We keep getting asked by gas chromatography labs for a bigger inline gas purifier: a sealed cartridge in the carrier gas line that takes water, hydrocarbons and oxygen out of helium, nitrogen or argon before the instrument. They want to fit it, forget it for many cylinders, then swap the whole thing. Before it's spent it should have caught at least 40 g of water, 18 g of hydrocarbons and 0.95 L of oxygen, at flows up to 5 L/min. Lines run at up to 15 bar, and it mustn't burst at four times that. It may hang beside a warm oven, so allow 80 °C.

It has to go upright into the wall clips labs already have, which grip anything from 50.8 to 63.5 mm across. Keep it under 500 mm long as shipped and under 1.3 kg full. Their lines are 1/8 in tube (3.175 mm) with ordinary double-ferrule compression joints, 5/16-20 thread, the tube going 12.7 mm into the finger-tight nut. They should connect it with two spanners and find all they need in the box. It must arrive dry and sealed, with no dust getting into their line later, and every one has to pass a helium leak test.

Figure on 3,000 a year and about €90 each to make, filled and packed. We're a normal instrument-hardware shop: milling, turning, sawing, sheet work, TIG welding and assembly in house, a dry box for filling, and outside suppliers for castings, forgings, mouldings, pressings, extrusions, printed labels, plating and catalogue fittings.

# The design

**What the gas and the wall clips demand**

The cartridge is a small pressure vessel full of sorbent. I design for 17 bar, a little above the 15 bar asked, and check strength at 68 bar. The other load cases are spanner torque at the ports, a blocked inlet filter taking full line pressure, and granules settling in transport. Everything the gas touches must be dry, oil-free and free of trapped pockets.

**Design decisions**

1. **Three beds, drying first.** Gas meets 13X molecular sieve, then activated charcoal, then reduced copper on alumina. Water removed early spares the copper. I take 25% of its weight in water for the sieve, 22% in hydrocarbons for charcoal and 4.65 mL of oxygen per gram for the copper.
   - 185 g of sieve: 46 g of water, filling 273 cm³.
   - 90 g of charcoal: 20 g of hydrocarbons, filling 193 cm³.
   - 230 g of copper sorbent: 1.07 L of oxygen, filling 288 cm³.

2. **A 60.3 mm body.** A 50.8 mm tube also fits the clips. With the same wall its bore is only 16 cm². The bare capacities need about 665 cm³ of packing; with at most 50 cm³ of that in the ends, the straight part would be at least 380 mm. Ends and ports add nearly 150 mm, which breaks the 500 mm limit. At 60.3 mm, a standard pipe diameter, 270 mm of tube is enough.

3. **Aluminium 6061-T6, 2.8 mm wall.** Stainless tube of this diameter and length with a 1.65 mm wall weighs 0.65 kg. With 0.51 kg of packing, that leaves 0.14 kg for both ends and all the fittings, which is too little. A thinner stainless wall could be light enough, but stainless ends take longer to turn, which works against the €90. In aluminium, hoop stress is 1.7 × 60.3 / (2 × 2.8) = 18 MPa at 17 bar and 73 MPa at 68 bar. I allow 110 MPa, two-thirds of the roughly 165 MPa tensile strength that welded 6061 keeps. A 2 mm wall would reach 103 MPa and leave little for a slightly offset seam.

4. **Domed ends, welded on.** Screwed end caps would need large elastomer seals, which let moisture and oxygen seep in, and each cap would carry 1.7 × 2,350 mm² = 4 kN. Flat welded discs would put bending into the softened seam. One tube hot-spun at both ends has no seam, but neither we nor our suppliers spin tube, and 3,000 a year doesn't justify starting. So two turned shoulders match the tube's bore and wall, and a full-penetration butt weld leaves no crevice open to the gas.

5. **Fill through the neck, after welding.** Filling before the last weld would allow partitions, but would put heat beside active sorbent and prevent washing and baking the body. The necks therefore take a 1/4 in pipe thread with an 11.4 mm core, through which 1 mm grains pour easily. A tube port cut directly in the neck would save a joint but leave only the 2.3 mm gas passage to fill through.

6. **Beds on beds, held by wool.** No rigid partition passes the neck, so the beds touch. All grains are about 1 mm, so they can't sift into each other while tightly packed. A glass wool wad fills 17 cm³ at the inlet, packed to a third of its loose volume of about 50 cm³. If the beds settle another 1%, or 7.5 cm³, the wad fills 24 cm³ and is still squeezed to about half. A 10 mm wad in the outlet neck holds back grains.

7. **Our own fitting, bought nuts and ferrules.** A catalogue connector has the right threads but no seat for a dust filter. Ours has R 1/4 on one end, the 1/8 in port on the other and a 14.3 mm hexagon between, where a second spanner keeps the nut's torque off the neck joint. It screws 7.5 mm into the neck, 5.6 pitches, sealed with PTFE tape. The threads end up 1.5 mm past the gauge plane, and the 1:16 taper makes them 0.09 mm tight on diameter.

8. **A captive 40 µm frit at each end.** The 2.3 mm passage opens to 6.5 mm before the frit, eight times the area. Inflow pushes the inlet frit off its shoulder, and a blocked one could see 1.7 × 50 mm² = 85 N. A light press fit isn't trusted with that, so a 0.3 mm lip is staked over the rim. Its shear stress is about 85 / (π × 8 × 0.3) = 11 MPa.

9. **A shipping plug that leaves with the nut.** A loose plug could stick in its seat. This one carries an E-clip outside the nut, so unscrewing takes up 0.3 mm of play and draws it out. Its 22° cone meets the 20° seat at the mouth, away from where the ferrule's nose will bear. The user removes clip and plug and reuses the nut. That nut stays on the lab's tube when the trap is swapped, which would leave the spent trap open to air, so two catalogue blanking plugs with their own nuts are packed to close it.

**How each piece is made**

- Tube: sawn from seamless drawn tube and faced at both ends, so the butt seam closes without a gap.
- Shoulders: turned from bar. Most of the slug becomes chips, but 6,000 a year need no forging die. A 10 mm straight skirt gives the chuck and the welding clamp a grip.
- Fittings: turned from hexagon bar in CW617N brass, which machines freely and can be staked. Ferrule seat and tube socket are cut together.
- Plugs: turned from C360 brass in one chucking and parted at the nose, which seals nothing.
- Label: die-cut polyester film with rounded corners, on the straight tube only.
- Bought: nuts, ferrules, blanking plugs with nuts, E-clips, 316L frits, PTFE tape, glass wool and the three sorbents.

**From bare tube to sealed trap**

1. Weld both shoulders to the tube with argon inside. Dress the seams, polish with the necks capped, flush and bake dry.
2. Press a frit into each fitting, stake it, blow it through and wind on the tape.
3. Put a plug through each nut and clip it.
4. Push the outlet wad in and screw in the outlet fitting.
5. In dry inert gas, outlet down, pour copper sorbent, charcoal and sieve. Vibrate each until it sinks no further.
6. Stuff in the weighed inlet wad and screw in the inlet fitting.
7. Purge, pressurise and leak-test with helium, then screw on the plugged nuts: finger-tight plus 1/8 turn.
8. With helium still inside, test each closed trap again in a vacuum chamber, since the first test can't cover the plug seals.
9. Apply the label toward the inlet end, leaving the longer bare end at the outlet. Pack two new pairs of ferrules and the two blanking plugs.

**Check against the brief**

| Target | Verdict |
|---|---|
| 40 g water, 18 g hydrocarbons, 0.95 L oxygen | 46 g, 20 g and 1.07 L estimated at room temperature; to be tested |
| 5 L/min | Purity and pressure drop to be tested |
| 15 bar, no burst at 60 bar | Calculated hoop stress 65 MPa at 60 bar; burst to be tested on welded bodies |
| 80 °C | Metals, PTFE and polyester film bear 100 °C; label adhesive to be tested. Not shown for capacity: the sieve's 25% and charcoal's 22% are room-temperature figures and fall with heat, so both must be worked out at 80 °C before release, and the beds enlarged if they miss 40 g or 18 g |
| Wall clips 50.8 to 63.5 mm | Met: 60.3 mm, at most 60.6 mm over the label |
| Under 500 mm as shipped | Met: 446.5 mm over the plugs |
| Under 1.3 kg | Met: about 1.1 kg |
| 1/8 in tube, 12.7 mm deep | Met: from the neck's face it is 27.7 mm to the outside of the finger-tight nut on its ferrules and 15 mm to the socket's floor, so 12.7 mm |
| Two spanners, all parts in the box | Nuts fitted, ferrules and blanking plugs packed, and two spanners make the joints; taking the small E-clip off the plug without another tool is to be tested |
| Dry and sealed; no dust | Dry filling, plugs, wads and frits provide for it; to be tested |
| Helium-tight | To be tested on every unit, before its plugs go on and again when closed, which covers the plug seals |
| €90 | Not costed; aluminium, brass, turned ends without dies and catalogue nuts and ferrules serve it; the blanking plugs and the second helium test on every piece add to it |

Weak spots I accept:

- The two seams are softer than the tube, which a seamless bottle would avoid.
- The neck's core is drilled straight under a tapered thread, so its deepest engaged crests are 0.2 mm short and tape must fill the spiral gap. Only 4.6 of the 5.6 pitches lie clear of the chamfers.
- Mounted level, settled grains could leave a bypass along the top, so it must hang upright, inlet on top.
- Nothing shows when it is spent, and it must then be plugged again because reduced copper heats in air. The lab has to keep the blanking plugs until then.

**Still open**

- How hot a spent trap gets when it is left open in air: no release until this is measured.
- How much water and hydrocarbons the beds hold at 80 °C: no release until this is worked out and the beds are enlarged if they fall short.

design.py (build123d, millimetres) builds the pieces and their assembly, and ends with product, the parts list, where each made piece names the folder of its shop programs. Its other words: bodies: what moves as one, the first standing still; joins: how the copies of a body hold; joints: a tree, each at 0 in the pose drawn; after: joints that move first; stops: copies that meet at the end of a range; order: each copy with the way it comes from, and how far; show: about six seconds of the product at work; stands: false if it is held, hung or bolted down; set: formed after fitting; comes_out: pulls right out; beside: lies by the product; in_place: wound, tied or threaded where it sits; yearly: how many are made in a year; spec: the ratings, loads, sizes and flows of such a product; tolerances: datums, sizes and fits that matter, by piece.

FILE: design.py
"""Inline carrier gas purifier, 750 cm3, with 1/8 in tube ports, plugged as shipped. Gas flows toward -x."""
from math import degrees, radians, sqrt, tan

from build123d import *


BODY_D = 60.3  # fits wall clips for 2 to 2.5 in
TUBE_L = 270
TUBE_WALL = 2.8  # 18 MPa of hoop stress at 17 bar
BORE_D = BODY_D - 2 * TUBE_WALL
SHOULDER_L = 49  # dome's centre to neck face
SKIRT_L = 10  # dome's centre to seam, for the chuck and the welder's line-up clamp
FUNNEL_D = 25  # a drill's cone leads from the dome into the neck
NECK_D = 20
NECK_BLEND = 8
NECK_CHAMFER = 0.5

# Neck joint, ISO 7-1: taper R 1/4 in taper Rc 1/4, sealed with tape, drawn plain on the major cones
PIPE_D = 13.16  # at the gauge plane, which in the neck is its face
PIPE_PITCH = 25.4 / 19
PIPE_FLANKS = 55
PIPE_HEIGHT = 0.64 * PIPE_PITCH
PIPE_TAPER, PIPE_GAUGE_L = 1 / 16, 6
PIPE_DRILL = 11.4  # straight, as for a taper tap
THROAT_D = 13  # behind the neck's thread, clear of its roots
PIPE_L, PIPE_THREADED = 13.5, 10.5
PIPE_ENGAGED, PIPE_TAPPED = 7.5, 11  # 1.1 turns past hand-tight: all engaged flanks are 0.09 tight
TAPE_D, TAPE_L, TAPE_T = 18, 5, 0.3
TAPE_SQUEEZE = 0.04  # stretched into the thread

# Fitting: male connector, R 1/4 to a double-ferrule port for 1/8 in (3.175) tube, with a 5/16-20 UN thread
FITTING_AF = 14.29
HEX_L = 6.5
HEX_BEVEL = 30
PORT_L = 8.5
PORT_D = 7.94
PORT_PITCH = 25.4 / 20
RELIEF_D, RELIEF_L = 6.2, 2
THREAD_CHAMFER = 0.9
SOCKET_D, SOCKET_L = 3.3, 6  # with ferrules, the tube goes 12.7 into the finger-tight nut
SEAT_D, SEAT_ANGLE = 4.9, 20  # ferrule seat at its mouth, Ra 0.4
PASSAGE_D = 2.3
PLENUM_D, PLENUM_L = 6.5, 14  # spreads the gas over the frit
DRILL_POINT = 118
EDGE = 0.3

# Frit: pressed onto a shoulder and staked, since the inflow pushes it out of its seat
FRIT_D, FRIT_T = 8, 1.6
FRIT_SEAT_D, FRIT_SEAT_L = 7.97, 2.2  # a light press, which only closes the rim against dust
LEAD_IN_D, LEAD_IN_ANGLE = 8.2, 20
STAKE_D, LIP_D, LIP_T = 8.7, 7.3, 0.3

# Nut and ferrules: the standard set for 1/8 in tube
NUT_AF, NUT_L = 11.11, 11.9
NUT_DRILL, NUT_DEPTH, NUT_TAPPED = 6.7, 10, 8
NUT_COLLAR_D, NUT_COLLAR_L = 10, 2
THRUST_ANGLE = 15  # the nut's coned floor centres the back ferrule or the plug
FERRULE_D, FERRULE_BORE, FERRULE_NOSE = 6.4, 3.26, 3.7  # for tube up to 0.08 oversize
FRONT_L, FRONT_MOUTH = 4.7, 4.6
FRONT_ANGLE = 18  # slimmer than the seat, so that the nose bears first and closes on the tube
BACK_L, BACK_NECK, BACK_FLANGE, BACK_MOUTH = 2.2, 4.8, 1.2, 4.1

# Shipping plug: one piece with its own cone; an E-clip outside the nut lets the nut draw it out of the seat
PLUG_NOSE, PLUG_HEAD_L = 3.6, 6
PLUG_ANGLE = 22  # Ra 0.4; blunter than the seat, it seals on a narrow band at the mouth, and spares the ferrule's place
STEM_D = 3.1
CLIP_D, CLIP_T, CLIP_GAP = 6, 0.6, 1.9  # DIN 6799
GROOVE_D, GROOVE_W, GROOVE_LAND = 2.3, 0.65, 1
PLUG_PLAY = 0.3  # nut to clip

# Packing: granules of one size, so that no bed sifts into the next, lie directly on each other; like the wool,
# they are porous and drawn as the room they fill
CHARCOAL_L = 82  # sized for 20 g of hydrocarbons, the two end beds for 46 g of water and 1.07 L of oxygen
PACKING_Z = SHOULDER_L - PIPE_ENGAGED  # it ends on the fitting, so far above the dome's centre
WAD_L = 10
TOP_WAD_Z = 13  # 17 cm3 of wool, still squeezed to half if the vibrated beds settle a further 1%

# Label, without its print
LABEL_L, LABEL_W, LABEL_T, LABEL_R = 180, 68, 0.15, 2
LABEL_X = 31  # toward the inlet
LABEL_TURN = 20  # from the top toward the front

# Stations along a port, outward from the neck's face
HEX_Z = PIPE_L - PIPE_ENGAGED
PORT_Z = HEX_Z + HEX_L
MOUTH_Z = PORT_Z + PORT_L
STOP_Z = MOUTH_Z - SOCKET_L
SEAT_SLOPE, FRONT_SLOPE, PLUG_SLOPE = (2 * tan(radians(angle)) for angle in (SEAT_ANGLE, FRONT_ANGLE, PLUG_ANGLE))  # on diameter
PLUG_Z = MOUTH_Z - (SEAT_D - PLUG_NOSE) / PLUG_SLOPE
NUT_Z = PLUG_Z + PLUG_HEAD_L - NUT_DEPTH
CLIP_Z = NUT_Z + NUT_L + PLUG_PLAY
FRIT_Z = FRIT_SEAT_L - FRIT_T - PIPE_ENGAGED
SEAT_L = (SEAT_D - SOCKET_D) / SEAT_SLOPE
FRONT_CONE_L = (FERRULE_D - FERRULE_NOSE) / FRONT_SLOPE
PLUG_CONE_L = (FERRULE_D - PLUG_NOSE) / PLUG_SLOPE
PLUG_L = CLIP_Z - PLUG_Z + GROOVE_W + GROOVE_LAND

AXIS_Z = BODY_D / 2
DOME_X = TUBE_L / 2 + SKIRT_L
NECK_X = DOME_X + SHOULDER_L
NUT_OFF = 8 * 360
PACKED_Y, PACKED_STEP = 40, 10  # the new ferrules for the user's tubes and the blanking plugs are packed loose, and lie behind the body

UP = (Align.CENTER, Align.CENTER, Align.MIN)


def pipe_major(past_gauge):
    """The pipe thread's major diameter, so far from its gauge plane toward the large end."""
    return PIPE_D + PIPE_TAPER * past_gauge


def thrust_corner(d, z):
    """The corner at diameter d of a thrust cone that meets the nut's hole at z."""
    return d / 2, z - (d - SOCKET_D) / 2 * tan(radians(THRUST_ANGLE))


def bevelled_hexagon(af, z0, z1):
    """A spanner hexagon with its corners turned off at both ends."""
    drop = 0.1 * af * tan(radians(HEX_BEVEL))
    with BuildPart() as hexagon:
        with BuildSketch(Plane.XY.offset(z0)):
            RegularPolygon(af / 2, 6, major_radius=False)
        extrude(amount=z1 - z0)
        with BuildSketch(Plane.XZ):
            Polygon((0, z0), (af / 2, z0), (0.6 * af, z0 + drop), (0.6 * af, z1 - drop), (af / 2, z1), (0, z1), align=None)
        revolve(axis=Axis.Z, mode=Mode.INTERSECT)
    return hexagon.part


def end_room(z0, z1):
    """The inside of tube, dome, funnel and neck between two heights above the dome's centre."""
    funnel_z = sqrt(BORE_D ** 2 - FUNNEL_D ** 2) / 2
    throat_z = funnel_z + (FUNNEL_D - THROAT_D) / 2 / tan(radians(DRILL_POINT / 2))
    thread_z = SHOULDER_L - PIPE_TAPPED
    with BuildPart() as room:
        with BuildSketch(Plane.XZ):
            with BuildLine():
                RadiusArc((FUNNEL_D / 2, funnel_z), (BORE_D / 2, 0), BORE_D / 2)
                Polyline((BORE_D / 2, 0), (BORE_D / 2, -DOME_X), (0, -DOME_X), (0, SHOULDER_L), (PIPE_D / 2, SHOULDER_L),
                         (pipe_major(-PIPE_TAPPED) / 2, thread_z), (THROAT_D / 2, thread_z), (THROAT_D / 2, throat_z), (FUNNEL_D / 2, funnel_z))
            make_face()
            with Locations((0, z0)):
                Rectangle(BODY_D, z1 - z0, align=(Align.CENTER, Align.MIN), mode=Mode.INTERSECT)
        revolve(axis=Axis.Z)
    return room.part


def make_tube():
    with BuildPart() as tube:
        with BuildSketch():
            Circle(BODY_D / 2)
            Circle(BORE_D / 2, mode=Mode.SUBTRACT)
        extrude(amount=TUBE_L / 2, both=True)
    return tube.part


def make_shoulder():
    with BuildPart() as shoulder:
        with BuildSketch(Plane.XZ) as section:
            Circle(BODY_D / 2)
            Rectangle(BODY_D, BODY_D, align=Align.MIN, mode=Mode.INTERSECT)
            Rectangle(NECK_D / 2, SHOULDER_L, align=Align.MIN)
            fillet(section.vertices().group_by(Axis.Y)[1], NECK_BLEND)
            Rectangle(BODY_D / 2, SKIRT_L, align=(Align.MIN, Align.MAX))
        revolve(axis=Axis.Z)
        add(end_room(-SKIRT_L, SHOULDER_L), mode=Mode.SUBTRACT)
        chamfer(shoulder.edges().group_by(Axis.Z)[-1], NECK_CHAMFER)
    return shoulder.part


def turned_fitting():
    """The fitting before its frit is staked in."""
    with BuildPart() as fitting:
        with BuildSketch(Plane.XZ):
            Polygon((0, -PIPE_ENGAGED), (pipe_major(-PIPE_GAUGE_L) / 2, -PIPE_ENGAGED), (pipe_major(PIPE_L - PIPE_GAUGE_L) / 2, HEX_Z),
                    (RELIEF_D / 2, HEX_Z), (RELIEF_D / 2, PORT_Z + RELIEF_L), (PORT_D / 2, PORT_Z + RELIEF_L),
                    (PORT_D / 2, MOUTH_Z), (0, MOUTH_Z), align=None)
        revolve(axis=Axis.Z)
        rims = fitting.edges().filter_by(GeomType.CIRCLE).sort_by(Axis.Z)
        chamfer([rims[0], rims[-1]], THREAD_CHAMFER)
        add(bevelled_hexagon(FITTING_AF, HEX_Z, PORT_Z))
        with Locations((0, 0, MOUTH_Z)):  # tube socket and ferrule seat
            CounterSinkHole(SOCKET_D / 2, SEAT_D / 2, SOCKET_L, 2 * SEAT_ANGLE)
        with Locations(Plane((0, 0, -PIPE_ENGAGED), z_dir=(0, 0, -1))):  # frit seat, plenum and passage
            CounterSinkHole(FRIT_SEAT_D / 2, LEAD_IN_D / 2, FRIT_SEAT_L, 2 * LEAD_IN_ANGLE)
            with Locations((0, 0, -PLENUM_L)):
                CounterSinkHole(PASSAGE_D / 2, PLENUM_D / 2, counter_sink_angle=DRILL_POINT)
    return fitting.part


def make_fitting():
    with BuildPart() as fitting:
        add(turned_fitting())
        with BuildSketch(Plane.XY.offset(-PIPE_ENGAGED)):  # the ring punch's print
            Circle(STAKE_D / 2)
        extrude(amount=FRIT_SEAT_L - FRIT_T - LIP_T, mode=Mode.SUBTRACT)
        with BuildSketch(Plane.XY.offset(FRIT_Z)):  # the lip that it pushes over the frit
            Circle(STAKE_D / 2)
            Circle(LIP_D / 2, mode=Mode.SUBTRACT)
        extrude(amount=-LIP_T)
    return fitting.part


def make_nut():
    with BuildPart() as nut:
        add(bevelled_hexagon(NUT_AF, 0, NUT_L - NUT_COLLAR_L))
        Cylinder(NUT_COLLAR_D / 2, NUT_L, align=UP)
        chamfer(nut.edges().group_by(Axis.Z)[-1], 2 * EDGE)
        with BuildSketch(Plane.XZ):
            Polygon((0, 0), (NUT_DRILL / 2, 0), thrust_corner(NUT_DRILL, NUT_DEPTH), (SOCKET_D / 2, NUT_DEPTH),
                    (SOCKET_D / 2, NUT_L), (0, NUT_L), align=None)
        revolve(axis=Axis.Z, mode=Mode.SUBTRACT)
        with Locations(Plane((0, 0, 0), z_dir=(0, 0, -1))):
            CounterSinkHole(PORT_D / 2, PORT_D / 2 + EDGE, NUT_TAPPED, 90)
    return nut.part


def make_front_ferrule():
    with BuildPart() as ferrule:
        with BuildSketch(Plane.XZ):
            Polygon((0, 0), (FERRULE_NOSE / 2, 0), (FERRULE_D / 2, FRONT_CONE_L), (FERRULE_D / 2, FRONT_L), (0, FRONT_L), align=None)
        revolve(axis=Axis.Z)
        with Locations((0, 0, FRONT_L)):  # the mouth cams the back ferrule onto the tube
            CounterSinkHole(FERRULE_BORE / 2, FRONT_MOUTH / 2, counter_sink_angle=90)
    return ferrule.part


def make_back_ferrule():
    flange_z = BACK_L - BACK_FLANGE
    with BuildPart() as ferrule:
        with BuildSketch(Plane.XZ):
            Polygon((0, 0), (FERRULE_NOSE / 2, 0), (BACK_NECK / 2, (BACK_NECK - FERRULE_NOSE) / 2),
                    (BACK_NECK / 2, flange_z), (FERRULE_D / 2, flange_z), thrust_corner(FERRULE_D, BACK_L),
                    (SOCKET_D / 2, BACK_L), (0, BACK_L), align=None)
        revolve(axis=Axis.Z)
        with Locations((0, 0, BACK_L)):  # the mouth leads the tube in
            CounterSinkHole(FERRULE_BORE / 2, BACK_MOUTH / 2, counter_sink_angle=90)
    return ferrule.part


def make_plug():
    with BuildPart() as plug:
        with BuildSketch(Plane.XZ):
            Polygon((0, 0), (PLUG_NOSE / 2, 0), (FERRULE_D / 2, PLUG_CONE_L), thrust_corner(FERRULE_D, PLUG_HEAD_L),
                    thrust_corner(STEM_D, PLUG_HEAD_L), (STEM_D / 2, PLUG_L), (0, PLUG_L), align=None)
            with Locations((GROOVE_D / 2, CLIP_Z - PLUG_Z)):
                Rectangle(STEM_D, GROOVE_W, align=Align.MIN, mode=Mode.SUBTRACT)
        revolve(axis=Axis.Z)
        chamfer(plug.edges().group_by(Axis.Z)[-1], EDGE)
    return plug.part


def make_blanking_plug():
    """The catalogue plug for the spent trap, drawn as one with its nut and without the thread."""
    nose_z = NUT_DEPTH - PLUG_HEAD_L
    with BuildPart() as plug:
        add(make_nut())
        with BuildSketch(Plane.XZ):
            Polygon((0, nose_z), (PLUG_NOSE / 2, nose_z), (FERRULE_D / 2, nose_z + PLUG_CONE_L),
                    (FERRULE_D / 2, NUT_L - EDGE), (0, NUT_L - EDGE), align=None)
        revolve(axis=Axis.Z)
    return plug.part


def make_clip():
    with BuildPart() as clip:
        with BuildSketch():
            Circle(CLIP_D / 2)
            Circle(GROOVE_D / 2, mode=Mode.SUBTRACT)
            Rectangle(CLIP_GAP, CLIP_D, align=(Align.CENTER, Align.MIN), mode=Mode.SUBTRACT)
        extrude(amount=CLIP_T)
    return clip.part


def make_frit():
    with BuildPart() as frit:
        Cylinder(FRIT_D / 2, FRIT_T, align=UP)
    return frit.part


def make_thread_tape():
    """The tape that stands out of the pipe thread, rucked up against the neck."""
    foot, top = (pipe_major(PIPE_ENGAGED - PIPE_GAUGE_L + z) / 2 - TAPE_SQUEEZE for z in (0, TAPE_L))
    with BuildPart() as tape:
        with BuildSketch(Plane.XZ):
            Polygon((foot, 0), (TAPE_D / 2, 0), (TAPE_D / 2, TAPE_T), (top + TAPE_T, TAPE_L), (top, TAPE_L), align=None)
        revolve(axis=Axis.Z)
    return tape.part


def make_moisture_bed():
    return end_room(CHARCOAL_L / 2 - DOME_X, TOP_WAD_Z)


def make_oxygen_bed():
    return end_room(CHARCOAL_L / 2 - DOME_X, PACKING_Z - WAD_L)


def make_charcoal_bed():
    with BuildPart() as bed:
        Cylinder(BORE_D / 2, CHARCOAL_L)
    return bed.part


def make_top_wad():
    return end_room(TOP_WAD_Z, PACKING_Z)


def make_wad():
    return end_room(PACKING_Z - WAD_L, PACKING_Z)


def make_label():
    wrap = degrees(LABEL_W / ((BODY_D + LABEL_T) / 2))
    with BuildPart() as label:
        with BuildSketch(Plane.XZ.rotated((-wrap / 2, 0, 0))):
            with Locations((0, (BODY_D + LABEL_T) / 2)):
                Rectangle(LABEL_L, LABEL_T)
        revolve(axis=Axis.X, revolution_arc=wrap)
        fillet(label.edges().sort_by(SortBy.LENGTH)[:4], LABEL_R)
    return label.part


if __name__ == "__main__":
    inlet, outlet = ends = [Location((0, 0, AXIS_Z), (0, turn, 0)) for turn in (90, -90)]
    dome = Pos(0, 0, DOME_X)
    necks = [end * Pos(0, 0, NECK_X) for end in ends]
    packed = [Location((way * PACKED_STEP / 2, PACKED_Y, 0), (180, 0, 0)) for way in (1, -1)]
    assembly = Compound(children=[
        inlet * make_tube(),  # Tube-1
        *[end * dome * make_shoulder() for end in ends],  # Shoulder
        *[neck * make_fitting() for neck in necks],  # Fitting
        *[neck * make_thread_tape() for neck in necks],  # Thread tape
        *[neck * Pos(0, 0, FRIT_Z) * make_frit() for neck in necks],  # Frit
        *[neck * Pos(0, 0, PLUG_Z) * make_plug() for neck in necks],  # Plug
        *[neck * Pos(0, 0, NUT_Z) * make_nut() for neck in necks],  # Nut
        *[neck * Pos(0, 0, CLIP_Z) * make_clip() for neck in necks],  # Clip
        *[place * Pos(0, 0, -FRONT_L) * make_front_ferrule() for place in packed],  # Front ferrule
        *[place * Pos(2 * PACKED_STEP, 0, -thrust_corner(BACK_MOUTH, BACK_L)[1]) * make_back_ferrule() for place in packed],  # Back ferrule
        *[packed[1] * Pos(-2 * n * PACKED_STEP, 0, -NUT_L) * make_blanking_plug() for n in (1, 2)],  # Blanking plug
        inlet * dome * make_top_wad(),  # Top wad-1
        inlet * dome * make_moisture_bed(),  # Moisture bed-1
        inlet * make_charcoal_bed(),  # Charcoal bed-1
        outlet * dome * make_oxygen_bed(),  # Oxygen bed-1
        outlet * dome * make_wad(),  # Wad-1
        Location((LABEL_X, 0, AXIS_Z), (LABEL_TURN, 0, 0)) * make_label(),  # Label-1
    ])

PORTS = [("inlet", 1, 1), ("outlet", 2, -1)]  # name, copy number, way along x
LOOSE = [f"{piece}-{n}" for piece in ("Front ferrule", "Back ferrule", "Blanking plug") for _, n, _ in PORTS]

product = {
    "name": "Inline gas purifier trap",
    "yearly": 3000,
    "pieces": {
        "Tube": {"folder": "tube", "material": "aluminium 6061-T6", "finish": "satin aluminium"},
        "Shoulder": {"folder": "shoulder", "material": "aluminium 6061-T6", "finish": "satin aluminium", "threads": [
            {"male": False, "d": PIPE_D, "pitch": PIPE_PITCH, "from": [0, 0, SHOULDER_L], "to": [0, 0, SHOULDER_L - PIPE_TAPPED]}]},
        "Fitting": {"folder": "fitting", "material": "brass CW617N", "finish": "brass", "set": True, "threads": [
            {"male": True, "d": PIPE_D, "pitch": PIPE_PITCH, "from": [0, 0, -PIPE_ENGAGED], "to": [0, 0, PIPE_THREADED - PIPE_ENGAGED]},
            {"male": True, "d": PORT_D, "pitch": PORT_PITCH, "from": [0, 0, MOUTH_Z], "to": [0, 0, PORT_Z + RELIEF_L]}]},
        "Nut": {"bought": "compression nut for 1/8 in tube, 5/16-20 UN, oil-free", "material": "brass C360", "finish": "brass", "threads": [
            {"male": False, "d": PORT_D, "pitch": PORT_PITCH, "from": [0, 0, 0], "to": [0, 0, NUT_TAPPED]}]},
        "Front ferrule": {"bought": "front ferrule for 1/8 in tube, oil-free", "material": "brass C360", "finish": "brass"},
        "Back ferrule": {"bought": "back ferrule for 1/8 in tube, oil-free", "material": "brass C360", "finish": "brass"},
        "Blanking plug": {"bought": "blanking plug with nut for 1/8 in compression port, 5/16-20 UN", "material": "brass C360", "finish": "brass"},
        "Plug": {"folder": "plug", "material": "brass C360", "finish": "brass"},
        "Clip": {"bought": "DIN6799 2.3", "finish": "stainless steel"},
        "Label": {"folder": "label", "material": "polyester film", "finish": "#e4e2e8 plastic"},
        # Only the tape outside the neck is drawn; the rest seals between the threads
        "Thread tape": {"bought": "PTFE thread seal tape 12 mm, gas grade, 3 turns", "material": "PTFE", "finish": "white plastic", "grams": 0.2},
        "Frit": {"bought": "porous sintered 316L filter disc 8 x 1.6, 40 um, rim sized to +-0.015", "material": "sintered stainless steel", "finish": "stainless steel", "grams": 0.4},
        "Wad": {"bought": "binder-free glass wool filter media, loose", "material": "glass wool felt", "finish": "white felt", "grams": 0.15},
        "Top wad": {"bought": "binder-free glass wool filter media, loose", "material": "glass wool felt", "finish": "white felt", "grams": 2.5},
        "Moisture bed": {"bought": "molecular sieve 13X filter media, 1 mm beads, 270 cm3", "material": "zeolite granules", "finish": "#d8c9a3 ceramic", "grams": 185},
        "Charcoal bed": {"bought": "activated coconut charcoal filter media, dedusted 1 mm grains, 190 cm3", "material": "activated carbon granules", "finish": "#222222 ceramic", "grams": 90},
        "Oxygen bed": {"bought": "reduced copper on alumina filter media, 1 mm beads, 290 cm3", "material": "alumina granules", "finish": "#6b4636 ceramic", "grams": 230},
    },
    "bodies": {
        "cartridge": ["Tube-1"],
        **{f"{port} nut": [f"Nut-{n}"] for port, n, _ in PORTS},
        **{f"{port} plug": [f"Plug-{n}", f"Clip-{n}"] for port, n, _ in PORTS},
    },
    "joins": [["Label-1", "Tube-1", "glue"]] + [join for _, n, _ in PORTS for join in (
        # Square butt, faced and degreased, lined up by an outside clamp and TIG welded right through on a rotator, with
        # 4043 wire and argon inside: no backing, so no crevice in the gas; drawn dressed
        [f"Shoulder-{n}", "Tube-1", "weld"],
        [f"Frit-{n}", f"Fitting-{n}", "press"],
        [f"Fitting-{n}", f"Frit-{n}", "stake"])],
    # 0 is finger-tight; a spanner adds 1/8 turn to seal the plug. To connect, the user takes the nut off, frees the plug
    # from its clip, and pulls the same nut up 3/4 turn on tube and ferrules. The yielding is not drawn
    "joints": [joint for port, n, way in PORTS for joint in (
        {"name": f"{port} nut", "type": "screw", "on": "cartridge", "moves": f"{port} nut", "at": [way * (NECK_X + NUT_Z), 0, AXIS_Z],
         "axis": [way, 0, 0], "pitch": PORT_PITCH, "range": [0, NUT_OFF], "comes_out": True},
        {"name": f"{port} plug", "type": "slide", "on": f"{port} nut", "moves": f"{port} plug", "at": [way * (NECK_X + NUT_Z + NUT_L), 0, AXIS_Z],
         "axis": [-way, 0, 0], "range": [0, PLUG_PLAY], "after": {f"{port} nut": NUT_OFF}})],
    "stops": [stop for port, n, _ in PORTS for stop in (
        {"joint": f"{port} nut", "at": 0, "between": [f"Plug-{n}", f"Fitting-{n}"]},
        {"joint": f"{port} plug", "at": 0, "between": [f"Plug-{n}", f"Nut-{n}"]},
        {"joint": f"{port} plug", "at": PLUG_PLAY, "between": [f"Clip-{n}", f"Nut-{n}"]})],
    "order": [
        {"put": ["Tube-1"]},
        *[{"put": [f"Shoulder-{n}"], "from": [way, 0, 0], "travel": 20} for _, n, way in PORTS],  # then polished with capped necks, flushed and baked
        *[{"group": f"{port} fitting", "steps": [
            {"put": [f"Fitting-{n}"]},
            {"put": [f"Frit-{n}"], "from": [-way, 0, 0], "travel": 10},  # staked, then blown through
            {"put": [f"Thread tape-{n}"], "in_place": "wound"}]} for port, n, way in PORTS],
        *[{"group": f"{port} closure", "steps": [
            {"put": [f"Nut-{n}"]},
            {"put": [f"Plug-{n}"], "from": [-way, 0, 0], "travel": 20},
            {"put": [f"Clip-{n}"], "from": [0, -1, 0], "travel": 10}]} for port, n, way in PORTS],
        {"put": ["Wad-1"], "from": [-1, 0, 0], "travel": 30},
        {"put": ["@outlet fitting"], "from": [-1, 0, 0], "travel": 20},  # fittings and nuts are screwed on
        # Through the inlet neck, outlet down, under dry inert gas; each bed is vibrated until it is level and sinks no further
        *[{"put": [f"{bed} bed-1"], "in_place": "poured"} for bed in ("Oxygen", "Charcoal", "Moisture")],
        {"put": ["Top wad-1"], "in_place": "opened"},  # stuffed in by weight; it opens into the room left just under the neck
        {"put": ["@inlet fitting"], "from": [1, 0, 0], "travel": 20},
        *[{"put": [f"@{port} closure"], "from": [way, 0, 0], "travel": 20} for port, _, way in PORTS],  # after purge and helium leak test; tested again when closed, in a vacuum chamber
        {"put": ["Label-1"], "from": [0, -tan(radians(LABEL_TURN)), 1], "travel": 40},
        {"put": LOOSE, "from": [0, 1, 0], "travel": 20},
    ],
    "show": [
        {"move": {"inlet nut": NUT_OFF, "outlet nut": NUT_OFF}, "seconds": 2.5},
        {"move": {"inlet plug": PLUG_PLAY, "outlet plug": PLUG_PLAY}, "seconds": 0.5},
        {"move": {"inlet plug": 0, "outlet plug": 0}, "seconds": 0.5},
        {"move": {"inlet nut": 0, "outlet nut": 0}, "seconds": 2.5},
    ],
    "beside": LOOSE,
    "stands": False,  # lies on its side as shipped; in use upright, inlet on top, in two wall clips that are sold separately
    "spec": {
        "size": [446, BODY_D, BODY_D], "grams": 1100, "bar": 17, "range_c": [5, 100], "celsius": [5, 100], "watts": 0,
        "meets": ["He", "N2", "Ar"],
        "wetted": ["Tube-1", "Top wad-1", "Moisture bed-1", "Charcoal bed-1", "Oxygen bed-1", "Wad-1"] + [
            f"{piece}-{n}" for _, n, _ in PORTS for piece in ("Shoulder", "Fitting", "Thread tape", "Frit", "Front ferrule", "Plug")],
        "loads": [{"in": "Tube-1", "bar": 17}],
        "mates": [mate for _, n, way in PORTS for mate in (
            [f"Shoulder-{n}", "Rc1/4"],
            [f"Fitting-{n}", "5/16-20"],
            [f"Fitting-{n}", "compression port 1/8 in", [way * (NECK_X + MOUTH_Z), 0, AXIS_Z], [way, 0, 0]])],
        "flows": [
            {"of": "helium", "bar": 17, "bore": PASSAGE_D,  # through the pores of frits, wool and beds
             "in": [NECK_X + PORT_Z, 0, AXIS_Z], "out": [-NECK_X - PORT_Z, 0, AXIS_Z],
             "open": {"inlet nut": NUT_OFF, "outlet nut": NUT_OFF}},
            *[{"of": "helium", "bar": 17, "bore": PASSAGE_D,  # each port, from its mouth to its frit
               "in": [way * (NECK_X + MOUTH_Z - SEAT_L / 2), 0, AXIS_Z], "out": [way * NECK_X, 0, AXIS_Z],
               "open": {f"{port} nut": NUT_OFF}, "shut": {f"{port} nut": 0}}
              for port, _, way in PORTS]],
    },
    "tolerances": {
        "Fitting": {"general": "ISO 2768-fH", "features": [
            {"at": [FRIT_SEAT_D / 2, 0, FRIT_Z + FRIT_T / 2], "size": "H7", "ra": 0.8}, {"at": [SOCKET_D / 2, 0, STOP_Z + 1], "size": "H11"}]},
        "Plug": {"general": "ISO 2768-fH", "features": [{"at": [GROOVE_D / 2, 0, CLIP_Z - PLUG_Z + GROOVE_W / 2], "size": "h11"}]},
    },
}
